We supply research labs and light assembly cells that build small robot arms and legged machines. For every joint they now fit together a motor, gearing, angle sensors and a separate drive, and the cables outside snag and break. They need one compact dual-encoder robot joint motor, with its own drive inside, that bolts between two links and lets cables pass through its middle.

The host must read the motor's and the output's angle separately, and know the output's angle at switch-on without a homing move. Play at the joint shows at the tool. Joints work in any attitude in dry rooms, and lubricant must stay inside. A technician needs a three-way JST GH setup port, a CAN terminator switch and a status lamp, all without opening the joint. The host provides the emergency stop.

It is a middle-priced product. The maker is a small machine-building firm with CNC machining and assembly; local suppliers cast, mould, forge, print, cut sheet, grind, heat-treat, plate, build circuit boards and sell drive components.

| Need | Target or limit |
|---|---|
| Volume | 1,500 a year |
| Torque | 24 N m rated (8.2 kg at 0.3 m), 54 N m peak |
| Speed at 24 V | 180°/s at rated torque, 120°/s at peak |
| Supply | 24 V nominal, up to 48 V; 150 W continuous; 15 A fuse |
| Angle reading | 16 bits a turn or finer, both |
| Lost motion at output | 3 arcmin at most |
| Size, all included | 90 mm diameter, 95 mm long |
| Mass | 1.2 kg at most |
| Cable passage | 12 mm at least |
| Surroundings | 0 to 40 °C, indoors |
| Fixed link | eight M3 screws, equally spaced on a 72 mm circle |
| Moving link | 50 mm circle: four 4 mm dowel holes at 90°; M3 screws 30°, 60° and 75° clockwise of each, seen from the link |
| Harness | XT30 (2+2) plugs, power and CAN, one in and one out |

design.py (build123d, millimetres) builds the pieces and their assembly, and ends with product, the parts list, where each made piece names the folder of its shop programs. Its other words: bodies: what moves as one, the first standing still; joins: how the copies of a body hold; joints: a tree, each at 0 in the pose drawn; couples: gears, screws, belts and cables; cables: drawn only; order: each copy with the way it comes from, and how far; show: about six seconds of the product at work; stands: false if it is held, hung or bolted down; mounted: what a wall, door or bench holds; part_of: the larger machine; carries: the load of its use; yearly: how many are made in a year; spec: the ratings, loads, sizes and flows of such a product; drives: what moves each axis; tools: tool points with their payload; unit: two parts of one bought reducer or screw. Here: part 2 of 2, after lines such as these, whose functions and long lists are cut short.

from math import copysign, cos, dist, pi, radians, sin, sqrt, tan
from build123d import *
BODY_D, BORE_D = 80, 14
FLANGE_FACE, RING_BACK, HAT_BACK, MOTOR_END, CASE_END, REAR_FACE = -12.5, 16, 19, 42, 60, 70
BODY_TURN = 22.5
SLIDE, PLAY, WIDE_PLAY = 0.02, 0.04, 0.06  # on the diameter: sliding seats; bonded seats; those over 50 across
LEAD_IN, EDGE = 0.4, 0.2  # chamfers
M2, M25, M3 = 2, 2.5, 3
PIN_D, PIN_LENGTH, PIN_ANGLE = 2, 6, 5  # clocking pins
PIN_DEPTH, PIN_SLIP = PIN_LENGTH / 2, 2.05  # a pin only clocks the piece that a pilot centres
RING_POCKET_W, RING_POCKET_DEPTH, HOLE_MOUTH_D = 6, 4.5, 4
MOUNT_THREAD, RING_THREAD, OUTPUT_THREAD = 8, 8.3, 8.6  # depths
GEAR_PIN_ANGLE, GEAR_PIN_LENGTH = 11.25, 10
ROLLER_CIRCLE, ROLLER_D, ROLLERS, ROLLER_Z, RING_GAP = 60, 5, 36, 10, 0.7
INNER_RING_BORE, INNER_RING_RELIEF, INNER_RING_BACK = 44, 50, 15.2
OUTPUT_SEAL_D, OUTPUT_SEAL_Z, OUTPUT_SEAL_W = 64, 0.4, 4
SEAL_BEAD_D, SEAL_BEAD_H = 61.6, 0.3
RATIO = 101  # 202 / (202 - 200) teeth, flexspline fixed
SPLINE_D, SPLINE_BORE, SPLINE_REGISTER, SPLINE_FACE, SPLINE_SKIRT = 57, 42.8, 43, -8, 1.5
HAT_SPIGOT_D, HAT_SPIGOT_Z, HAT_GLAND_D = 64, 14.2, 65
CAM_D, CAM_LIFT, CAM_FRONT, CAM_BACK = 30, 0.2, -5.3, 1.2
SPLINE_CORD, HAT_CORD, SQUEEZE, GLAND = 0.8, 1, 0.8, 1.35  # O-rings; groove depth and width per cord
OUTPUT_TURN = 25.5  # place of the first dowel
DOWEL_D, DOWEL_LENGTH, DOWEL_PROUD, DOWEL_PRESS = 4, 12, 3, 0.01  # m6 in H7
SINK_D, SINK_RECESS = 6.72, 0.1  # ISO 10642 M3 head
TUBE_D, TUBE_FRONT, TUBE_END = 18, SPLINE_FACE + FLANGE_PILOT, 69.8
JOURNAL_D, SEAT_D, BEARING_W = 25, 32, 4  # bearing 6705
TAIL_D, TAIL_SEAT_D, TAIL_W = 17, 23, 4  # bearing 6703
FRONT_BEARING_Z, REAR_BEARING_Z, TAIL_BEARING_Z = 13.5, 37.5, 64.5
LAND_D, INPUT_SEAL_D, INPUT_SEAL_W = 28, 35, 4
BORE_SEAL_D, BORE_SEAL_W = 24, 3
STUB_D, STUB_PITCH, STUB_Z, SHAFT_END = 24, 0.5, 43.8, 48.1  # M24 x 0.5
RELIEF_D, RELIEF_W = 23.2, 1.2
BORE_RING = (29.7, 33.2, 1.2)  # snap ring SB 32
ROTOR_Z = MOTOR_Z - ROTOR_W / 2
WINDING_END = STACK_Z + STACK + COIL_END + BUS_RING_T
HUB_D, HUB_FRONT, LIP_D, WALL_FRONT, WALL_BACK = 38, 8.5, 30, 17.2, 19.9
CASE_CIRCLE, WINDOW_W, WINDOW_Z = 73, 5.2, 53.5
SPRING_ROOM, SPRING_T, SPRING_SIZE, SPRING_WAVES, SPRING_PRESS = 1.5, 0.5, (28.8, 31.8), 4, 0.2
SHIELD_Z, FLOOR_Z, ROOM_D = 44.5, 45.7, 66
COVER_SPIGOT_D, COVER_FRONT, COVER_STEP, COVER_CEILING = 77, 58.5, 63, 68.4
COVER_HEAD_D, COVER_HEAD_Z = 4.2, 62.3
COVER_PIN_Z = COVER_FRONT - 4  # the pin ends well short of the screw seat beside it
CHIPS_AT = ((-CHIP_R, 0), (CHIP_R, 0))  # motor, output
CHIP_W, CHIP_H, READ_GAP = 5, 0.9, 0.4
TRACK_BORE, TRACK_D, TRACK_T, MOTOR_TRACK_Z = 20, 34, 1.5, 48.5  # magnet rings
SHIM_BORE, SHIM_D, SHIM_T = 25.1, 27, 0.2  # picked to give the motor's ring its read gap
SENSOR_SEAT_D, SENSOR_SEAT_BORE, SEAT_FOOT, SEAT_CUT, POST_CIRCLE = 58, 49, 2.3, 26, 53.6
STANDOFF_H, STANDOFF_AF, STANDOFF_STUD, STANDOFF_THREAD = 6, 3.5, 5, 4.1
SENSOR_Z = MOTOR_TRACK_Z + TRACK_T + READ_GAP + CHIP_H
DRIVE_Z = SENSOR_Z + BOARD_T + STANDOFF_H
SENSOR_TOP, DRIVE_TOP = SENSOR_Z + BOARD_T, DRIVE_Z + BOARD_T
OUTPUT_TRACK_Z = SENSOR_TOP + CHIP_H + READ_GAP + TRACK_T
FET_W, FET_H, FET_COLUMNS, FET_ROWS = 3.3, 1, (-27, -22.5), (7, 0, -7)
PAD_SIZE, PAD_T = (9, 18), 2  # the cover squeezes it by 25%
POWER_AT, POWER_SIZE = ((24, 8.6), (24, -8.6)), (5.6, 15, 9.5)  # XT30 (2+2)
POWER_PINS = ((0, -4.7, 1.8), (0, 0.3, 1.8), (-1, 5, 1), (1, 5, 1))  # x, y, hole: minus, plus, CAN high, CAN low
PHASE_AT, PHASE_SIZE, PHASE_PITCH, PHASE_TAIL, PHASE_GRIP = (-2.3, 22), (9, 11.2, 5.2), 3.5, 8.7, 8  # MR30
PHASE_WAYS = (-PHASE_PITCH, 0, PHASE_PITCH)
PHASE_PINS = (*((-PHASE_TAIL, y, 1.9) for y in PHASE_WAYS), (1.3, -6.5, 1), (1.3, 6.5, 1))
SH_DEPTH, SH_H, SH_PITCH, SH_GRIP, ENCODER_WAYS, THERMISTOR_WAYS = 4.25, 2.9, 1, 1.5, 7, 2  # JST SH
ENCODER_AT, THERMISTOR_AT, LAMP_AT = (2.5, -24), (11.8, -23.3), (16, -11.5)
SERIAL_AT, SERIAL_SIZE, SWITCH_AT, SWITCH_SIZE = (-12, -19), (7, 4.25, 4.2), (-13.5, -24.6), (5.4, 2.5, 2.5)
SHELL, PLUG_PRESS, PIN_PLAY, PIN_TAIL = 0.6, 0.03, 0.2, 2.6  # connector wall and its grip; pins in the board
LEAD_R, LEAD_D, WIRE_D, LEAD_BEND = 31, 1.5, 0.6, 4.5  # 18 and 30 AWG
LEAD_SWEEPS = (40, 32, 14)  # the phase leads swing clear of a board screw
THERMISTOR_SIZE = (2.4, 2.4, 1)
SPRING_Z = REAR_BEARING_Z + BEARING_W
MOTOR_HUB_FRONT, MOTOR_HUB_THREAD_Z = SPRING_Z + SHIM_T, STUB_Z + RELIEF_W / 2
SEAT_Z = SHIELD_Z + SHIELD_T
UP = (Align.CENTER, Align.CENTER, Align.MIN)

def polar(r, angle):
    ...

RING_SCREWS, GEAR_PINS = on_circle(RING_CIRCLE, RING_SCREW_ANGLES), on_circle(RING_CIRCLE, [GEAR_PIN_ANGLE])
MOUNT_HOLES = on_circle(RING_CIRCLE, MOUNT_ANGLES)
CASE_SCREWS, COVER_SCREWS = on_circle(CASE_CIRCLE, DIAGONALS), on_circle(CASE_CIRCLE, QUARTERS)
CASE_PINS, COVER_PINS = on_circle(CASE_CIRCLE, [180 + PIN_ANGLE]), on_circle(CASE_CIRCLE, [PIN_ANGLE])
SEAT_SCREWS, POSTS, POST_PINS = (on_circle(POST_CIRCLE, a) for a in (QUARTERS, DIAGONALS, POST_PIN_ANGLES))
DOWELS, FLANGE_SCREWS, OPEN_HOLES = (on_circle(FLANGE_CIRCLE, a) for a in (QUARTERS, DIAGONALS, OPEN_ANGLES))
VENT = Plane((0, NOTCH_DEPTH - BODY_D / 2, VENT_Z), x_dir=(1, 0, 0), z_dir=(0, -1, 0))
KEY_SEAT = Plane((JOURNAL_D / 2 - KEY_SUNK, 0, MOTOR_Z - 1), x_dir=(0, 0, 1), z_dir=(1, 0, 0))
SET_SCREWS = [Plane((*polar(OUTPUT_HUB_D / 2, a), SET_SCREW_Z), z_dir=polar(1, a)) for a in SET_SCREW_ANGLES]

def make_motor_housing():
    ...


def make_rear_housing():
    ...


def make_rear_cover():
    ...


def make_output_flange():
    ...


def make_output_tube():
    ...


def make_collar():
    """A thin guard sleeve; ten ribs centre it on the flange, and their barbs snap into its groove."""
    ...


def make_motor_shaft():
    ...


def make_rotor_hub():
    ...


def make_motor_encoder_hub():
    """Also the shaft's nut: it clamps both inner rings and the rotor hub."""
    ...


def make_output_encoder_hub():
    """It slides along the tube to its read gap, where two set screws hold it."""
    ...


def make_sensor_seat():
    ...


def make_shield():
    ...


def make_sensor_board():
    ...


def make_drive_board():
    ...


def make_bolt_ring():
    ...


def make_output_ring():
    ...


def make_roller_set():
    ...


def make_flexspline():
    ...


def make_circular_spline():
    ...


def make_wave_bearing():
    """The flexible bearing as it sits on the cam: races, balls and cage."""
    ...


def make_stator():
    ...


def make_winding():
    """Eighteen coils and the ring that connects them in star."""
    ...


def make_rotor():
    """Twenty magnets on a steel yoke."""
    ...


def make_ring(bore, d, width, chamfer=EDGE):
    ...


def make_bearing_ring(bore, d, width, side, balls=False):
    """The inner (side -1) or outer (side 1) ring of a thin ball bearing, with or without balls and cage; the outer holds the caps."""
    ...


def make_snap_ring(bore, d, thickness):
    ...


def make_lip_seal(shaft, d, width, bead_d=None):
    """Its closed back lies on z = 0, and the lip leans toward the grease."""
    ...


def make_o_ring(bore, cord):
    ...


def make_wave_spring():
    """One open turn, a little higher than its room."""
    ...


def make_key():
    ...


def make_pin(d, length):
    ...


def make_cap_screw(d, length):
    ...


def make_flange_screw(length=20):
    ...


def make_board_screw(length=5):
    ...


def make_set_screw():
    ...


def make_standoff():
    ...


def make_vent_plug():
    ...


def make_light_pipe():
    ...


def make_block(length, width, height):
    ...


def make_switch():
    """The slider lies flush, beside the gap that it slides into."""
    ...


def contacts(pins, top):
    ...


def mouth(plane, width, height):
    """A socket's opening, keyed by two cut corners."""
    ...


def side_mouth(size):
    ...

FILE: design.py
def make_upright_socket(size, pins=()):
    with BuildPart() as part:
        Box(*size, align=UP)
        fillet(part.edges().filter_by(Axis.Z), SHELL)
        extrude(mouth(Plane.XY.offset(size[2]), *size[:2]), -0.7 * size[2], mode=Mode.SUBTRACT)
        contacts(pins, size[2] - 1)
    return part.part


def make_side_socket(size, pins=()):
    """It opens toward +x."""
    with BuildPart() as part:
        Box(*size, align=UP)
        contacts(pins, size[2] / 2)
        for x, y, hole in pins:  # each pin's arm into the body
            tail = abs(x) > size[0] / 2
            with Locations((x / 2, y, size[2] / 2) if tail else (x, y / 2, size[2] / 2)):
                Box(hole + abs(x) * tail, hole + abs(y) * (not tail), hole)
        extrude(side_mouth(size), -0.7 * size[0], mode=Mode.SUBTRACT)
    return part.part


def make_plug(size, grip):
    """Drawn about its socket's origin."""
    with BuildPart() as part:
        extrude(side_mouth((size[0], size[1] + PLUG_PRESS, size[2])), -0.65 * size[0])
        with Locations((size[0] / 2, 0, size[2] / 2)):
            Box(grip, size[1], size[2] - 2 * EDGE, align=(Align.MIN, Align.CENTER, Align.CENTER))
    return part.part


ENCODER_SIZE, SENSE_SIZE = ((SH_DEPTH, (ways + 2) * SH_PITCH, SH_H) for ways in (ENCODER_WAYS, THERMISTOR_WAYS))
JOINT = Plane((0, 0, BODY_D / 2), x_dir=(0, -sin(radians(BODY_TURN)), cos(radians(BODY_TURN))), z_dir=(-1, 0, 0))
OUTPUT = JOINT.location * Rot(0, 0, OUTPUT_TURN)
FLIP = Rot(180, 0, 0)


def at(z=0, xy=(0, 0), turn=0):
    return JOINT.location * Pos(*xy, z) * Rot(0, 0, turn)


def lead_exit(y):
    return sqrt(LEAD_R ** 2 - y ** 2), y


if __name__ == "__main__":
    inner_ring = make_bearing_ring(JOURNAL_D, SEAT_D, BEARING_W, -1, balls=True)
    outer_ring = make_bearing_ring(JOURNAL_D, SEAT_D, BEARING_W, 1)
    ring_screw, case_screw = make_cap_screw(M3, 22), make_cap_screw(M25, 16)
    cover_screw, seat_screw = make_cap_screw(M2, 8), make_cap_screw(M2, 6)
    flange_screw, board_screw, standoff = make_flange_screw(), make_board_screw(), make_standoff()
    dowel, pin, gear_pin = make_pin(DOWEL_D + DOWEL_PRESS, DOWEL_LENGTH), make_pin(PIN_D, PIN_LENGTH), make_pin(PIN_D, GEAR_PIN_LENGTH)
    magnet_ring, set_screw = make_ring(TRACK_BORE, TRACK_D, TRACK_T), make_set_screw()
    hat_o_ring = make_o_ring(HAT_GLAND_D, HAT_CORD)
    chip, mosfet = make_block(CHIP_W, CHIP_W, CHIP_H), make_block(FET_W, FET_W, FET_H)
    power_socket = make_upright_socket(POWER_SIZE, POWER_PINS)
    signal_socket, signal_plug = make_side_socket(ENCODER_SIZE), make_plug(ENCODER_SIZE, SH_GRIP)
    assembly = Compound(children=[
        at() * make_motor_housing(),  # Motor housing-1
        at() * make_rear_housing(),  # Rear housing-1
        at() * make_rear_cover(),  # Rear cover-1
        at() * make_bolt_ring(),  # Bolt ring-1
        at(ROLLER_Z) * make_roller_set(),  # Roller set-1
        OUTPUT * make_output_ring(),  # Output ring-1
        at() * make_flexspline(),  # Flexspline-1
        OUTPUT * make_circular_spline(),  # Circular spline-1
        at(CAM_FRONT) * make_wave_bearing(),  # Wave bearing-1
        OUTPUT * make_output_flange(),  # Output flange-1
        OUTPUT * make_output_tube(),  # Output tube-1
        at() * make_collar(),  # Collar-1
        at() * make_motor_shaft(),  # Motor shaft-1
        at() * KEY_SEAT.location * make_key(),  # Key-1
        at() * make_rotor_hub(),  # Rotor hub-1
        at(ROTOR_Z) * make_rotor(),  # Rotor-1
        at() * make_stator(),  # Stator-1
        at() * make_winding(),  # Winding-1
        at(WINDING_END, lead_exit(THERMISTOR_AT[1]), 45) * make_block(*THERMISTOR_SIZE),  # Thermistor-1
        *[at(z) * inner_ring for z in (FRONT_BEARING_Z, REAR_BEARING_Z)],  # Shaft bearing inner
        *[at(z) * outer_ring for z in (FRONT_BEARING_Z, REAR_BEARING_Z)],  # Shaft bearing outer
        at(TAIL_BEARING_Z) * make_bearing_ring(TAIL_D, TAIL_SEAT_D, TAIL_W, -1),  # Tube bearing inner-1
        at(TAIL_BEARING_Z) * make_bearing_ring(TAIL_D, TAIL_SEAT_D, TAIL_W, 1, balls=True),  # Tube bearing outer-1
        at(FRONT_BEARING_Z + BEARING_W) * make_snap_ring(*BORE_RING),  # Bore snap ring-1
        at(SPRING_Z) * make_ring(SHIM_BORE, SHIM_D, SHIM_T, chamfer=None),  # Shim-1
        at(SPRING_Z - SPRING_PRESS / 2) * make_wave_spring(),  # Wave spring-1
        at(OUTPUT_SEAL_Z) * make_lip_seal(SPLINE_D, OUTPUT_SEAL_D, OUTPUT_SEAL_W, SEAL_BEAD_D),  # Output seal-1
        at(HUB_FRONT + INPUT_SEAL_W) * FLIP * make_lip_seal(LAND_D, INPUT_SEAL_D, INPUT_SEAL_W),  # Input seal-1
        at(CAM_FRONT + BORE_SEAL_W) * FLIP * make_lip_seal(TUBE_D, BORE_SEAL_D, BORE_SEAL_W),  # Bore seal-1
        *[at(face - SQUEEZE * HAT_CORD / 2) * hat_o_ring for face in (RING_BACK, HAT_BACK)],  # Hat O-ring
        at(-SQUEEZE * SPLINE_CORD / 2) * make_o_ring(INNER_RING_BORE, SPLINE_CORD),  # Spline O-ring-1
        at(SPLINE_FACE + SQUEEZE * SPLINE_CORD / 2) * make_o_ring(SPLINE_REGISTER, SPLINE_CORD),  # Flange O-ring-1
        at() * VENT.location * make_vent_plug(),  # Vent plug-1
        at(SHIELD_Z) * make_shield(),  # Shield-1
        at() * make_sensor_seat(),  # Sensor seat-1
        at() * make_motor_encoder_hub(),  # Motor encoder hub-1
        at(MOTOR_TRACK_Z) * magnet_ring,  # Magnet ring-1
        at() * make_output_encoder_hub(),  # Output encoder hub-1
        at(OUTPUT_TRACK_Z) * FLIP * magnet_ring,  # Magnet ring-2
        *[at() * seat.location * Pos(0, 0, -SLIDE / 2) * set_screw for seat in SET_SCREWS],  # Set screw
        at(SENSOR_Z) * make_sensor_board(),  # Sensor board-1
        *[at(z, xy) * chip for z, xy in zip((SENSOR_Z - CHIP_H, SENSOR_TOP), CHIPS_AT)],  # Encoder chip
        at(DRIVE_Z) * make_drive_board(),  # Drive board-1
        *[at(DRIVE_TOP, (x, y)) * mosfet for y in FET_ROWS for x in FET_COLUMNS],  # MOSFET
        at(COVER_STEP - PAD_T, (sum(FET_COLUMNS) / 2, 0)) * make_block(*PAD_SIZE, PAD_T),  # Thermal pad-1
        *[at(DRIVE_TOP, xy) * power_socket for xy in POWER_AT],  # Power socket
        at(DRIVE_TOP, SERIAL_AT, 180) * make_upright_socket(SERIAL_SIZE),  # Serial socket-1
        at(DRIVE_TOP, SWITCH_AT) * make_switch(),  # Termination switch-1
        at(DRIVE_TOP, PHASE_AT) * make_side_socket(PHASE_SIZE, PHASE_PINS),  # Phase socket-1
        at(DRIVE_TOP, PHASE_AT) * make_plug(PHASE_SIZE, PHASE_GRIP),  # Phase plug-1
        *[at(z, ENCODER_AT, -90) * signal_socket for z in (SENSOR_TOP, DRIVE_TOP)],  # Signal socket
        *[at(z, ENCODER_AT, -90) * signal_plug for z in (SENSOR_TOP, DRIVE_TOP)],  # Signal plug
        at(DRIVE_TOP, THERMISTOR_AT) * make_side_socket(SENSE_SIZE),  # Sense socket-1
        at(DRIVE_TOP, THERMISTOR_AT) * make_plug(SENSE_SIZE, SH_GRIP),  # Sense plug-1
        at(REAR_FACE, LAMP_AT) * make_light_pipe(),  # Light pipe-1
        *[at(RING_POCKET_DEPTH, xy) * FLIP * ring_screw for xy in RING_SCREWS],  # Ring screw
        *[OUTPUT * Pos(*xy, FLANGE_FACE + SINK_RECESS) * FLIP * flange_screw for xy in FLANGE_SCREWS],  # Flange screw
        *[OUTPUT * Pos(*xy, FLANGE_FACE - DOWEL_PROUD) * dowel for xy in DOWELS],  # Dowel
        *[at(WINDOW_Z, xy) * case_screw for xy in CASE_SCREWS],  # Housing screw
        *[at(COVER_HEAD_Z, xy) * cover_screw for xy in COVER_SCREWS],  # Cover screw
        *[at(SEAT_Z + SEAT_FOOT, xy) * seat_screw for xy in SEAT_SCREWS],  # Seat screw
        *[at(SENSOR_TOP, xy) * standoff for xy in POSTS],  # Standoff
        *[at(DRIVE_TOP, xy) * board_screw for xy in POSTS],  # Board screw
        at(HAT_BACK + PIN_DEPTH - GEAR_PIN_LENGTH, GEAR_PINS[0]) * gear_pin,  # Ring pin-1
        *[at(z, xy) * pin for z, xy in zip((MOTOR_END - PIN_DEPTH, COVER_PIN_Z), CASE_PINS + COVER_PINS)],  # Pin
        *[at(SENSOR_Z - PIN_DEPTH, xy) * pin for xy in POST_PINS],  # Pin
    ])


# ---- The product
def copies(name, count):
    return [f"{name}-{k + 1}" for k in range(count)]


def way(x, y, z):
    return list(JOINT.x_dir * x + JOINT.y_dir * y + JOINT.z_dir * z)


def cable(d, colour, *stations):
    return {"d": d, "finish": f"{colour} plastic",
            "through": [["housing", list(JOINT.from_local_coords(place)), way(*heading)] for place, heading in stations]}


def lead(d, colour, start, plug, sweep=0):
    """From the winding straight back through its slot, over the board's edge, and by a level bend of sweep degrees into the plug."""
    out = Vector(polar(1, sweep))
    knee = Vector(plug) + Vector(out.Y, 1 - out.X) * LEAD_BEND
    corner = knee + out * (sqrt(knee.dot(out) ** 2 + LEAD_R ** 2 - knee.X ** 2 - knee.Y ** 2) - knee.dot(out))
    stations = [((corner.X, corner.Y, z), (0, 0, 1)) for z in (start, corner.Z - LEAD_BEND)]
    stations += [(place, -out) for place in (corner - out * LEAD_BEND, knee)]
    if sweep:
        stations.append((plug, (-1, 0, 0)))
    return cable(d, colour, *stations)


def encoder_wire(x, colour):
    """A loop round the drive board's edge."""
    y, bend = ENCODER_AT[1] - SH_DEPTH / 2 - SH_GRIP, (DRIVE_TOP - SENSOR_TOP) / 2
    z = SENSOR_TOP + SH_H / 2
    return cable(WIRE_D, colour, ((x, y, z), (0, -1, 0)), ((x, y - bend, z + bend), (0, 0, 1)), ((x, y, z + 2 * bend), (0, 1, 0)))


def tapped(places, depth):
    return [{"male": False, "d": M3, "pitch": 0.5, "from": [x, y, 0], "to": [x, y, depth]} for x, y in places]


def stub_thread(male, z0, z1):
    return [{"male": male, "d": STUB_D, "pitch": STUB_PITCH, "from": [0, 0, z0], "to": [0, 0, z1]}]


def made(folder, material, finish, **more):
    return {"folder": folder, "material": material, "finish": finish, **more}


def bought(name, material, finish, grams, **more):
    return {"bought": name, "material": material, "finish": finish, "grams": grams, **more}


def put(names, side=None, travel=30):
    step = {"put": [names] if isinstance(names, str) else names}
    return {**step, "from": side, "travel": travel} if side else step


FRONT, REAR, CENTRE = way(0, 0, -1), way(0, 0, 1), list(JOINT.origin)
ALLOY, BLACK, STEEL = "aluminium 6061-T6", "black anodised", "bearing steel 100Cr6"
GEAR = "strain wave reducer set, size 17, hat type, 200/202 teeth, 24 N m rated, 54 N m peak"
CROSSED = "crossed roller bearing 44 x 80 x 16 for size 17 hat gears, preloaded"
MOTOR = "frameless motor 68 x 7, insulated 0.35 laminations, 18 slots, 20 poles, 24 V, 0.06 N m/A, 7 A rated, 14 A peak"
SHAFT_BEARING = "ball bearing 6705-ZZ, 25 x 32 x 4, shielded, greased for life"
TUBE_BEARING = "ball bearing 6703-2RS, 17 x 23 x 4, sealed, greased for life"

product = {
    "name": "Dual-encoder robot joint actuator, size 17, 101:1",
    "yearly": 1500,
    "pieces": {
        "Motor housing": made("motor_housing", ALLOY, BLACK),
        "Rear housing": made("rear_housing", ALLOY, BLACK),
        "Rear cover": made("rear_cover", ALLOY, BLACK),
        "Output flange": made("output_flange", "aluminium 7075-T6", "aluminium"),
        "Output tube": made("output_tube", "steel C45", "blackened steel"),
        "Collar": made("collar", "PP", "#d9dee6 plastic"),
        "Motor shaft": made("motor_shaft", "alloy steel 42CrMo4", "steel", threads=stub_thread(True, STUB_Z + RELIEF_W, SHAFT_END)),
        "Rotor hub": made("rotor_hub", ALLOY, "aluminium"),
        "Motor encoder hub": made("motor_encoder_hub", ALLOY, "aluminium", threads=stub_thread(False, MOTOR_HUB_THREAD_Z, MOTOR_TRACK_Z)),
        "Output encoder hub": made("output_encoder_hub", ALLOY, "aluminium"),
        "Sensor seat": made("sensor_seat", ALLOY, "aluminium"),
        "Shield": made("shield", "steel DC01", "zinc steel"),
        "Sensor board": made("sensor_board", "FR4", "green plastic"),
        "Drive board": made("drive_board", "FR4", "green plastic"),
        # Output bearing and gear come as a matched set, with rims and bolt circles to order.
        "Bolt ring": bought(CROSSED, STEEL, "blackened steel", 210, threads=tapped(MOUNT_HOLES, MOUNT_THREAD)),
        "Output ring": bought(CROSSED, STEEL, "steel", 96, threads=tapped(OPEN_HOLES + FLANGE_SCREWS, OUTPUT_THREAD)),
        "Roller set": bought(CROSSED, STEEL, "chrome", 26),
        "Flexspline": bought(GEAR, "alloy steel 42CrMo4", "steel", 58),
        "Circular spline": bought(GEAR, "ductile iron", "steel", 53),
        "Wave bearing": bought(GEAR, STEEL, "steel", 18),
        "Stator": bought(MOTOR, "electrical steel M270-35A", "steel", 61),
        "Winding": bought(MOTOR, "copper", "copper", 50),
        "Rotor": bought(MOTOR, "mild steel S235", "nickel", 26),
        "Thermistor": bought("NTC thermistor 10k with leads", "PBT-GF30", "black plastic", 0.02),
        "Shaft bearing inner": bought(SHAFT_BEARING, STEEL, "steel", 3.6),
        "Shaft bearing outer": bought(SHAFT_BEARING, STEEL, "steel", 3.2),
        "Tube bearing inner": bought(TUBE_BEARING, STEEL, "steel", 1.6),
        "Tube bearing outer": bought(TUBE_BEARING, STEEL, "steel", 2.4),
        "Key": bought("parallel key DIN 6885 A 2 x 2 x 8", "steel C45", "steel", 0.2),
        "Bore snap ring": bought("snap ring (circlip) SB 32", "spring steel", "blackened steel", 1.5, flexible=True),
        "Shim": bought("shim ring 25.1 x 27 x 0.2, from a set of 0.1 to 0.5", "stainless steel 304", "steel", 0.1),
        "Wave spring": bought("wave spring washer 28.8 x 31.8 x 0.5, free height 2.3, 80 N at 1.5", "spring steel", "steel", 0.5, flexible=True),
        "Output seal": bought("rotary lip seal 57 x 64 x 4 NBR", "rubber NBR", "black rubber", 4),
        "Input seal": bought("rotary lip seal G 28 x 35 x 4 NBR", "rubber NBR", "black rubber", 1.3),
        "Bore seal": bought("rotary lip seal G 18 x 24 x 3 NBR", "rubber NBR", "black rubber", 0.8),
        "Hat O-ring": {"bought": "ORING 65x1", "material": "rubber NBR"},
        "Spline O-ring": {"bought": "ORING 44x0.8", "material": "rubber NBR"},
        "Flange O-ring": {"bought": "ORING 43x0.8", "material": "rubber NBR"},
        "Vent plug": bought("oil-repellent porous PTFE press-in vent, barbed, for a 2 mm hole", "PTFE", "white plastic", 0.1),
        "Magnet ring": bought("nonius magnet ring 20 x 34 x 1.5 on a steel back, 32/31 pole pairs, 1.5 mm poles", "ferrite", "#4a3c34 plastic", 4.4),
        "Encoder chip": bought("iC-MU150 off-axis Hall chip, DFN16, read at 17 bits, 5 V", "bakelite", "black plastic", 0.1),
        "MOSFET": bought("MOSFET CSD19537Q3 100 V", "bakelite", "black plastic", 0.1),
        "Thermal pad": bought("thermal pad 9 x 18 x 2, 6 W/mK", "silicone", "#7fa6c9 rubber", 1),
        "Power socket": bought("XT30 (2+2) upright board socket, 15 A and CAN", "PA6", "black plastic", 1.6),
        "Serial socket": bought("JST GH board socket BM03B, 3 ways, 1.25 pitch", "PA6", "white plastic", 0.2),
        "Termination switch": bought("slide switch CHS-01A for the CAN terminator", "PA6", "black plastic", 0.1),
        "Phase socket": bought("MR30PW-M board socket, 3 ways, 15 A", "PA6", "yellow plastic", 2),
        "Phase plug": bought("MR30-FB plug, 3 ways, 15 A", "PA6", "yellow plastic", 1.5),
        "Signal socket": bought("JST SH board socket SM07B, 7 ways", "PA6", "white plastic", 0.2),
        "Signal plug": bought("JST SH plug SHR-07V, 7 ways", "PA6", "white plastic", 0.1),
        "Sense socket": bought("JST SH board socket SM02B, 2 ways", "PA6", "white plastic", 0.1),
        "Sense plug": bought("JST SH plug SHR-02V, 2 ways", "PA6", "white plastic", 0.1),
        "Light pipe": bought("countersunk light pipe 3 x 8.2", "PC", "clear", 0.1),
        "Ring screw": {"bought": "ISO4762 M3x22", "finish": "blackened steel"},
        "Flange screw": {"bought": "ISO10642 M3x20", "finish": "blackened steel"},
        "Housing screw": {"bought": "ISO4762 M2.5x16", "finish": "steel"},
        "Cover screw": {"bought": "ISO4762 M2x8", "finish": "blackened steel"},
        "Seat screw": {"bought": "ISO4762 M2x6"},
        "Board screw": {"bought": "ISO7045 M2x5"},
        "Set screw": {"bought": "ISO4026 M2x2.5"},
        "Standoff": bought("hexagon standoff M2 x 6, male and female", "brass C360", "brass", 0.5, threads=[
            {"male": True, "d": M2, "pitch": 0.4, "from": [0, 0, 0], "to": [0, 0, -STANDOFF_STUD]},
            {"male": False, "d": M2, "pitch": 0.4, "from": [0, 0, STANDOFF_H], "to": [0, 0, STANDOFF_H - STANDOFF_THREAD]}]),
        "Dowel": {"bought": "ISO2338 4x12", "finish": "steel"},
        "Ring pin": {"bought": "ISO2338 2x10"},
        "Pin": {"bought": "ISO2338 2x6"},
    },
    "bodies": {
        "housing": ["Motor housing-1"],
        "output": ["Output ring-1", "Roller set-1", "Circular spline-1", "Output flange-1", "Output tube-1", "Collar-1",
                   "Spline O-ring-1", "Flange O-ring-1", "Output encoder hub-1", "Magnet ring-2", "Tube bearing inner-1",
                   *copies("Flange screw", 4), *copies("Dowel", 4), *copies("Set screw", 2)],
        "rotor": ["Motor shaft-1", "Wave bearing-1", "Bore seal-1", "Key-1", "Rotor hub-1", "Rotor-1", "Shim-1",
                  "Motor encoder hub-1", "Magnet ring-1", *copies("Shaft bearing inner", 2)],
    },
    # Screws, standoffs and the motor encoder hub are set with removable thread locker, which no join lists
    "joins": [
        ["Stator-1", "Motor housing-1", "glue"], ["Thermistor-1", "Winding-1", "glue"], ["Rotor-1", "Rotor hub-1", "glue"],
        ["Magnet ring-1", "Motor encoder hub-1", "glue"], ["Magnet ring-2", "Output encoder hub-1", "glue"],
        ["Tube bearing outer-1", "Rear cover-1", "glue"], ["Light pipe-1", "Rear cover-1", "glue"],
        ["Thermal pad-1", "Rear cover-1", "glue"],  # it clings by its own tack
        ["Collar-1", "Output flange-1", "snap"],
        # Pins, dowels and wave bearing also take retaining compound
        *[[name, "Motor shaft-1", "press"] for name in ("Wave bearing-1", "Bore seal-1", *copies("Shaft bearing inner", 2))],
        *[[name, "Motor housing-1", "press"] for name in ("Input seal-1", "Vent plug-1", "Pin-1", "Ring pin-1")],
        *[[name, "Output flange-1", "press"] for name in ("Output tube-1", *copies("Dowel", 4))],
        ["Output seal-1", "Bolt ring-1", "press"],
        ["Pin-2", "Rear housing-1", "press"], ["Pin-3", "Sensor seat-1", "press"], ["Pin-4", "Sensor seat-1", "press"],
        # The plugs hold by the friction of shell and contacts, and pull out by hand
        *[[f"{kind} plug-{k}", f"{kind} socket-{k}", "press"] for kind, k in (("Phase", 1), ("Sense", 1), ("Signal", 1), ("Signal", 2))],
        *[[name, "Sensor board-1", "solder"] for name in ("Signal socket-1", *copies("Encoder chip", 2))],
        *[[name, "Drive board-1", "solder"] for name in ("Signal socket-2", "Sense socket-1", "Phase socket-1", "Serial socket-1",
                                                         "Termination switch-1", *copies("Power socket", 2), *copies("MOSFET", 6))],
    ],
    "joints": [
        {"name": "output", "type": "hinge", "on": "housing", "moves": "output", "at": CENTRE, "axis": FRONT},
        {"name": "rotor", "type": "hinge", "on": "housing", "moves": "rotor", "at": CENTRE, "axis": FRONT},
    ],
    "couples": [{"follows": "rotor", "drive": "output", "ratio": RATIO, "between": ["Wave bearing-1", "Circular spline-1"], "unit": True}],
    # (Current x 0.06 N m/A, less 0.06 N m for seals and bearings) x 101 x 70%: 24 N m at 6.7 A, 54 N m at 13.7 A.
    # Rated speed is 120 degrees a second. The top speed of 180 is 3030 rpm: 19 V of back-EMF, and 22.2 V at rated torque
    # with the hot winding's 0.4 ohm and 214 uH from line to line.
    "drives": [{"joint": "output", "by": ["Stator-1", "Rotor-1"], "rated": 24, "peak": 54, "speed": 180, "brake": False}],
    "tools": [{"on": "Output flange-1", "at": list(JOINT.from_local_coords((0, 0, FLANGE_FACE))), "payload_kg": 8.2}],
    # Rails: VBUS 24 to 48 V from either power socket (15 A; the other passes it on), for the bridge and its gate driver.
    #   At 24 V and 24 N m it gives 4.4 A at rated and 6.2 A at top speed; 11 A at peak torque and rated speed.
    #   The surge diode clamps at 77 V, and all parts on the rail bear 80 V or more.
    #   +5V, 0.25 A, from the fused step-down converter, for the encoders and the regulator;
    #   +3V3, 0.1 A, from the regulator, for the controller, the CAN transceiver and the lamp.
    # Motor: six-MOSFET bridge, three 18 AWG leads, phase plug (15 A). Thermistor: ADC input, two wires, sense plug.
    # Both encoders: one SPI bus, seven wires between the signal plugs. There is no fan.
    # The host fuses VBUS at 15 A, takes up the braking energy, and cuts VBUS with its stop button. Above 52 V the controller's
    # comparator shorts the phases through the low-side MOSFETs, so that the winding takes what the host can't.
    # The joint has no brake yet: an unpowered load falls, unless the host lowers, props or balances it.
    "cables": [
        *[lead(LEAD_D, colour, WINDING_END, (PHASE_AT[0] + PHASE_SIZE[0] / 2 + PHASE_GRIP, PHASE_AT[1] + y, DRIVE_TOP + PHASE_SIZE[2] / 2), sweep)
          for y, sweep, colour in zip(PHASE_WAYS, LEAD_SWEEPS, ("red", "yellow", "blue"))],
        *[lead(WIRE_D, "white", WINDING_END + THERMISTOR_SIZE[2], (THERMISTOR_AT[0] + SH_DEPTH / 2 + SH_GRIP / 3, THERMISTOR_AT[1] + y, DRIVE_TOP + SH_H / 2))
          for y in (-SH_PITCH / 2, SH_PITCH / 2)],
        *[encoder_wire(ENCODER_AT[0] + (k - ENCODER_WAYS // 2) * SH_PITCH, colour)
          for k, colour in enumerate(("red", "black", "yellow", "green", "blue", "white", "orange"))],
    ],
    "order": [
        put("Motor housing-1"),
        put(["Input seal-1", "Ring pin-1"], FRONT),
        put("Vent plug-1", way(0, -1, 0), 10),
        {"group": "gear", "steps": [
            put(["Bolt ring-1", "Roller set-1", "Output ring-1"]),
            put(["Output seal-1", "Spline O-ring-1"], FRONT),
            put("Circular spline-1", FRONT),  # the shop's own screws hold it on its pilot until the flange goes on
            put("Hat O-ring-1", REAR, 60),
            put("Flexspline-1", REAR, 80),
            put("Hat O-ring-2", REAR, 60)]},
        put("@gear", FRONT, 40),
        put(copies("Ring screw", 8), FRONT, 45),  # snug; tightened crosswise once the cam turns in both bearings and centres the mesh
        {"group": "wave generator", "steps": [put("Motor shaft-1"), put(["Wave bearing-1", "Bore seal-1"], FRONT)]},
        # The wave generator is turned into mesh through the flexspline's mouth: the diaphragm's end stays round and won't pass it.
        # A nest holds housing and shaft. The seal's fitting sleeve leaves through the empty bearing seat, which shows the lip.
        put("@wave generator", FRONT, 60),
        put(["Shaft bearing inner-1", "Shaft bearing outer-1"], REAR, 40),
        put(["Bore snap ring-1", "Pin-1"], REAR, 40),
        {"put": ["Key-1"], "path": [way(3, 0, 0), way(0, 0, 30)]},
        put(["Stator-1", "Winding-1"], REAR),
        put("Thermistor-1", REAR),
        {"group": "rotor", "steps": [put("Rotor hub-1"), put("Rotor-1", REAR)]},
        put("@rotor", REAR, 40),
        put(["Shaft bearing inner-2", "Shaft bearing outer-2"], REAR),
        put("Wave spring-1", REAR),
        put("Rear housing-1", REAR),  # phase and sense plug hang on their leads and pass through its cable ways now
        put([*copies("Housing screw", 4), "Pin-2"], REAR),
        put("Shield-1", REAR),
        put("Sensor seat-1", REAR),
        put([*copies("Seat screw", 4), "Pin-3", "Pin-4"], REAR, 35),
        put("Shim-1", REAR),  # picked by the depth from the seat's posts to the bearing
        {"group": "motor encoder", "steps": [put("Motor encoder hub-1"), put("Magnet ring-1", REAR)]},
        put("@motor encoder", REAR),  # tightened to 15 N m, against a mandrel in the shaft's bore
        {"group": "flange", "steps": [put("Output flange-1"), put(copies("Dowel", 4), FRONT),
                                      put(["Output tube-1", "Collar-1", "Flange O-ring-1"], REAR, 90)]},
        put("@flange", FRONT, 90),  # the tube's cone spreads the bore seal's lip
        put(copies("Flange screw", 4), FRONT),
        {"group": "sensor", "steps": [put("Sensor board-1"), put("Encoder chip-1", FRONT), put(["Encoder chip-2", "Signal socket-1"], REAR),
                                      put("Signal plug-1", way(0, -1, 0), 10)]},
        put("@sensor", REAR),
        put(copies("Standoff", 4), REAR),
        {"group": "output encoder", "steps": [put("Output encoder hub-1"), put("Magnet ring-2", FRONT)]},
        put("@output encoder", REAR),  # down onto a feeler foil on its chip
        # With these two slack and the flange screws out, flange and tube come off forward. The shaft leaves before the flexspline.
        *[put(name, way(*seat.z_dir), 35) for name, seat in zip(copies("Set screw", 2), SET_SCREWS)],
        {"group": "drive", "steps": [put("Drive board-1"), put([*copies("MOSFET", 6), *copies("Power socket", 2), "Serial socket-1", "Phase socket-1",
                                                                "Signal socket-2", "Sense socket-1", "Termination switch-1"], REAR)]},
        put("@drive", REAR),
        put(copies("Board screw", 4), REAR),
        {"put": ["Phase plug-1"], "path": [way(6, 0, 0), way(0, 0, 20)]},
        {"put": ["Sense plug-1"], "path": [way(3, 0, 0), way(0, 0, 20)]},
        {"put": ["Signal plug-2"], "path": [way(0, -3, 0), way(0, 0, 20)]},

        # The tube slides in its bearing, which comes off with the cover and so frees both boards.
        {"group": "cover", "steps": [put("Rear cover-1"), put(["Tube bearing inner-1", "Tube bearing outer-1"], FRONT),
                                     put("Thermal pad-1", FRONT), put("Light pipe-1", REAR)]},
        put("@cover", REAR),
        put(copies("Cover screw", 4), REAR),
    ],
    "show": [{"move": {"output": 90}, "seconds": 1}, {"move": {"output": -90}, "seconds": 1.6},
             {"move": {"output": 270}, "seconds": 2, "steady": True}, {"move": {"output": 360}, "seconds": 1.2}],
    "carries": [{"on": ["Output flange-1"], "newtons": 80}],
    "spec": {"grams": 1090, "size": [REAR_FACE - FLANGE_FACE + DOWEL_PROUD, BODY_D, BODY_D], "volts": 24, "watts": 150,
             "loads": [{"joint": "output", "newton_metres": 54}],
             "mates": [["Output flange-1", "PCD 50"], ["Bolt ring-1", "PCD 72"]]},
    "stands": False, "mounted": ["Bolt ring-1"], "part_of": "robot arm",
}
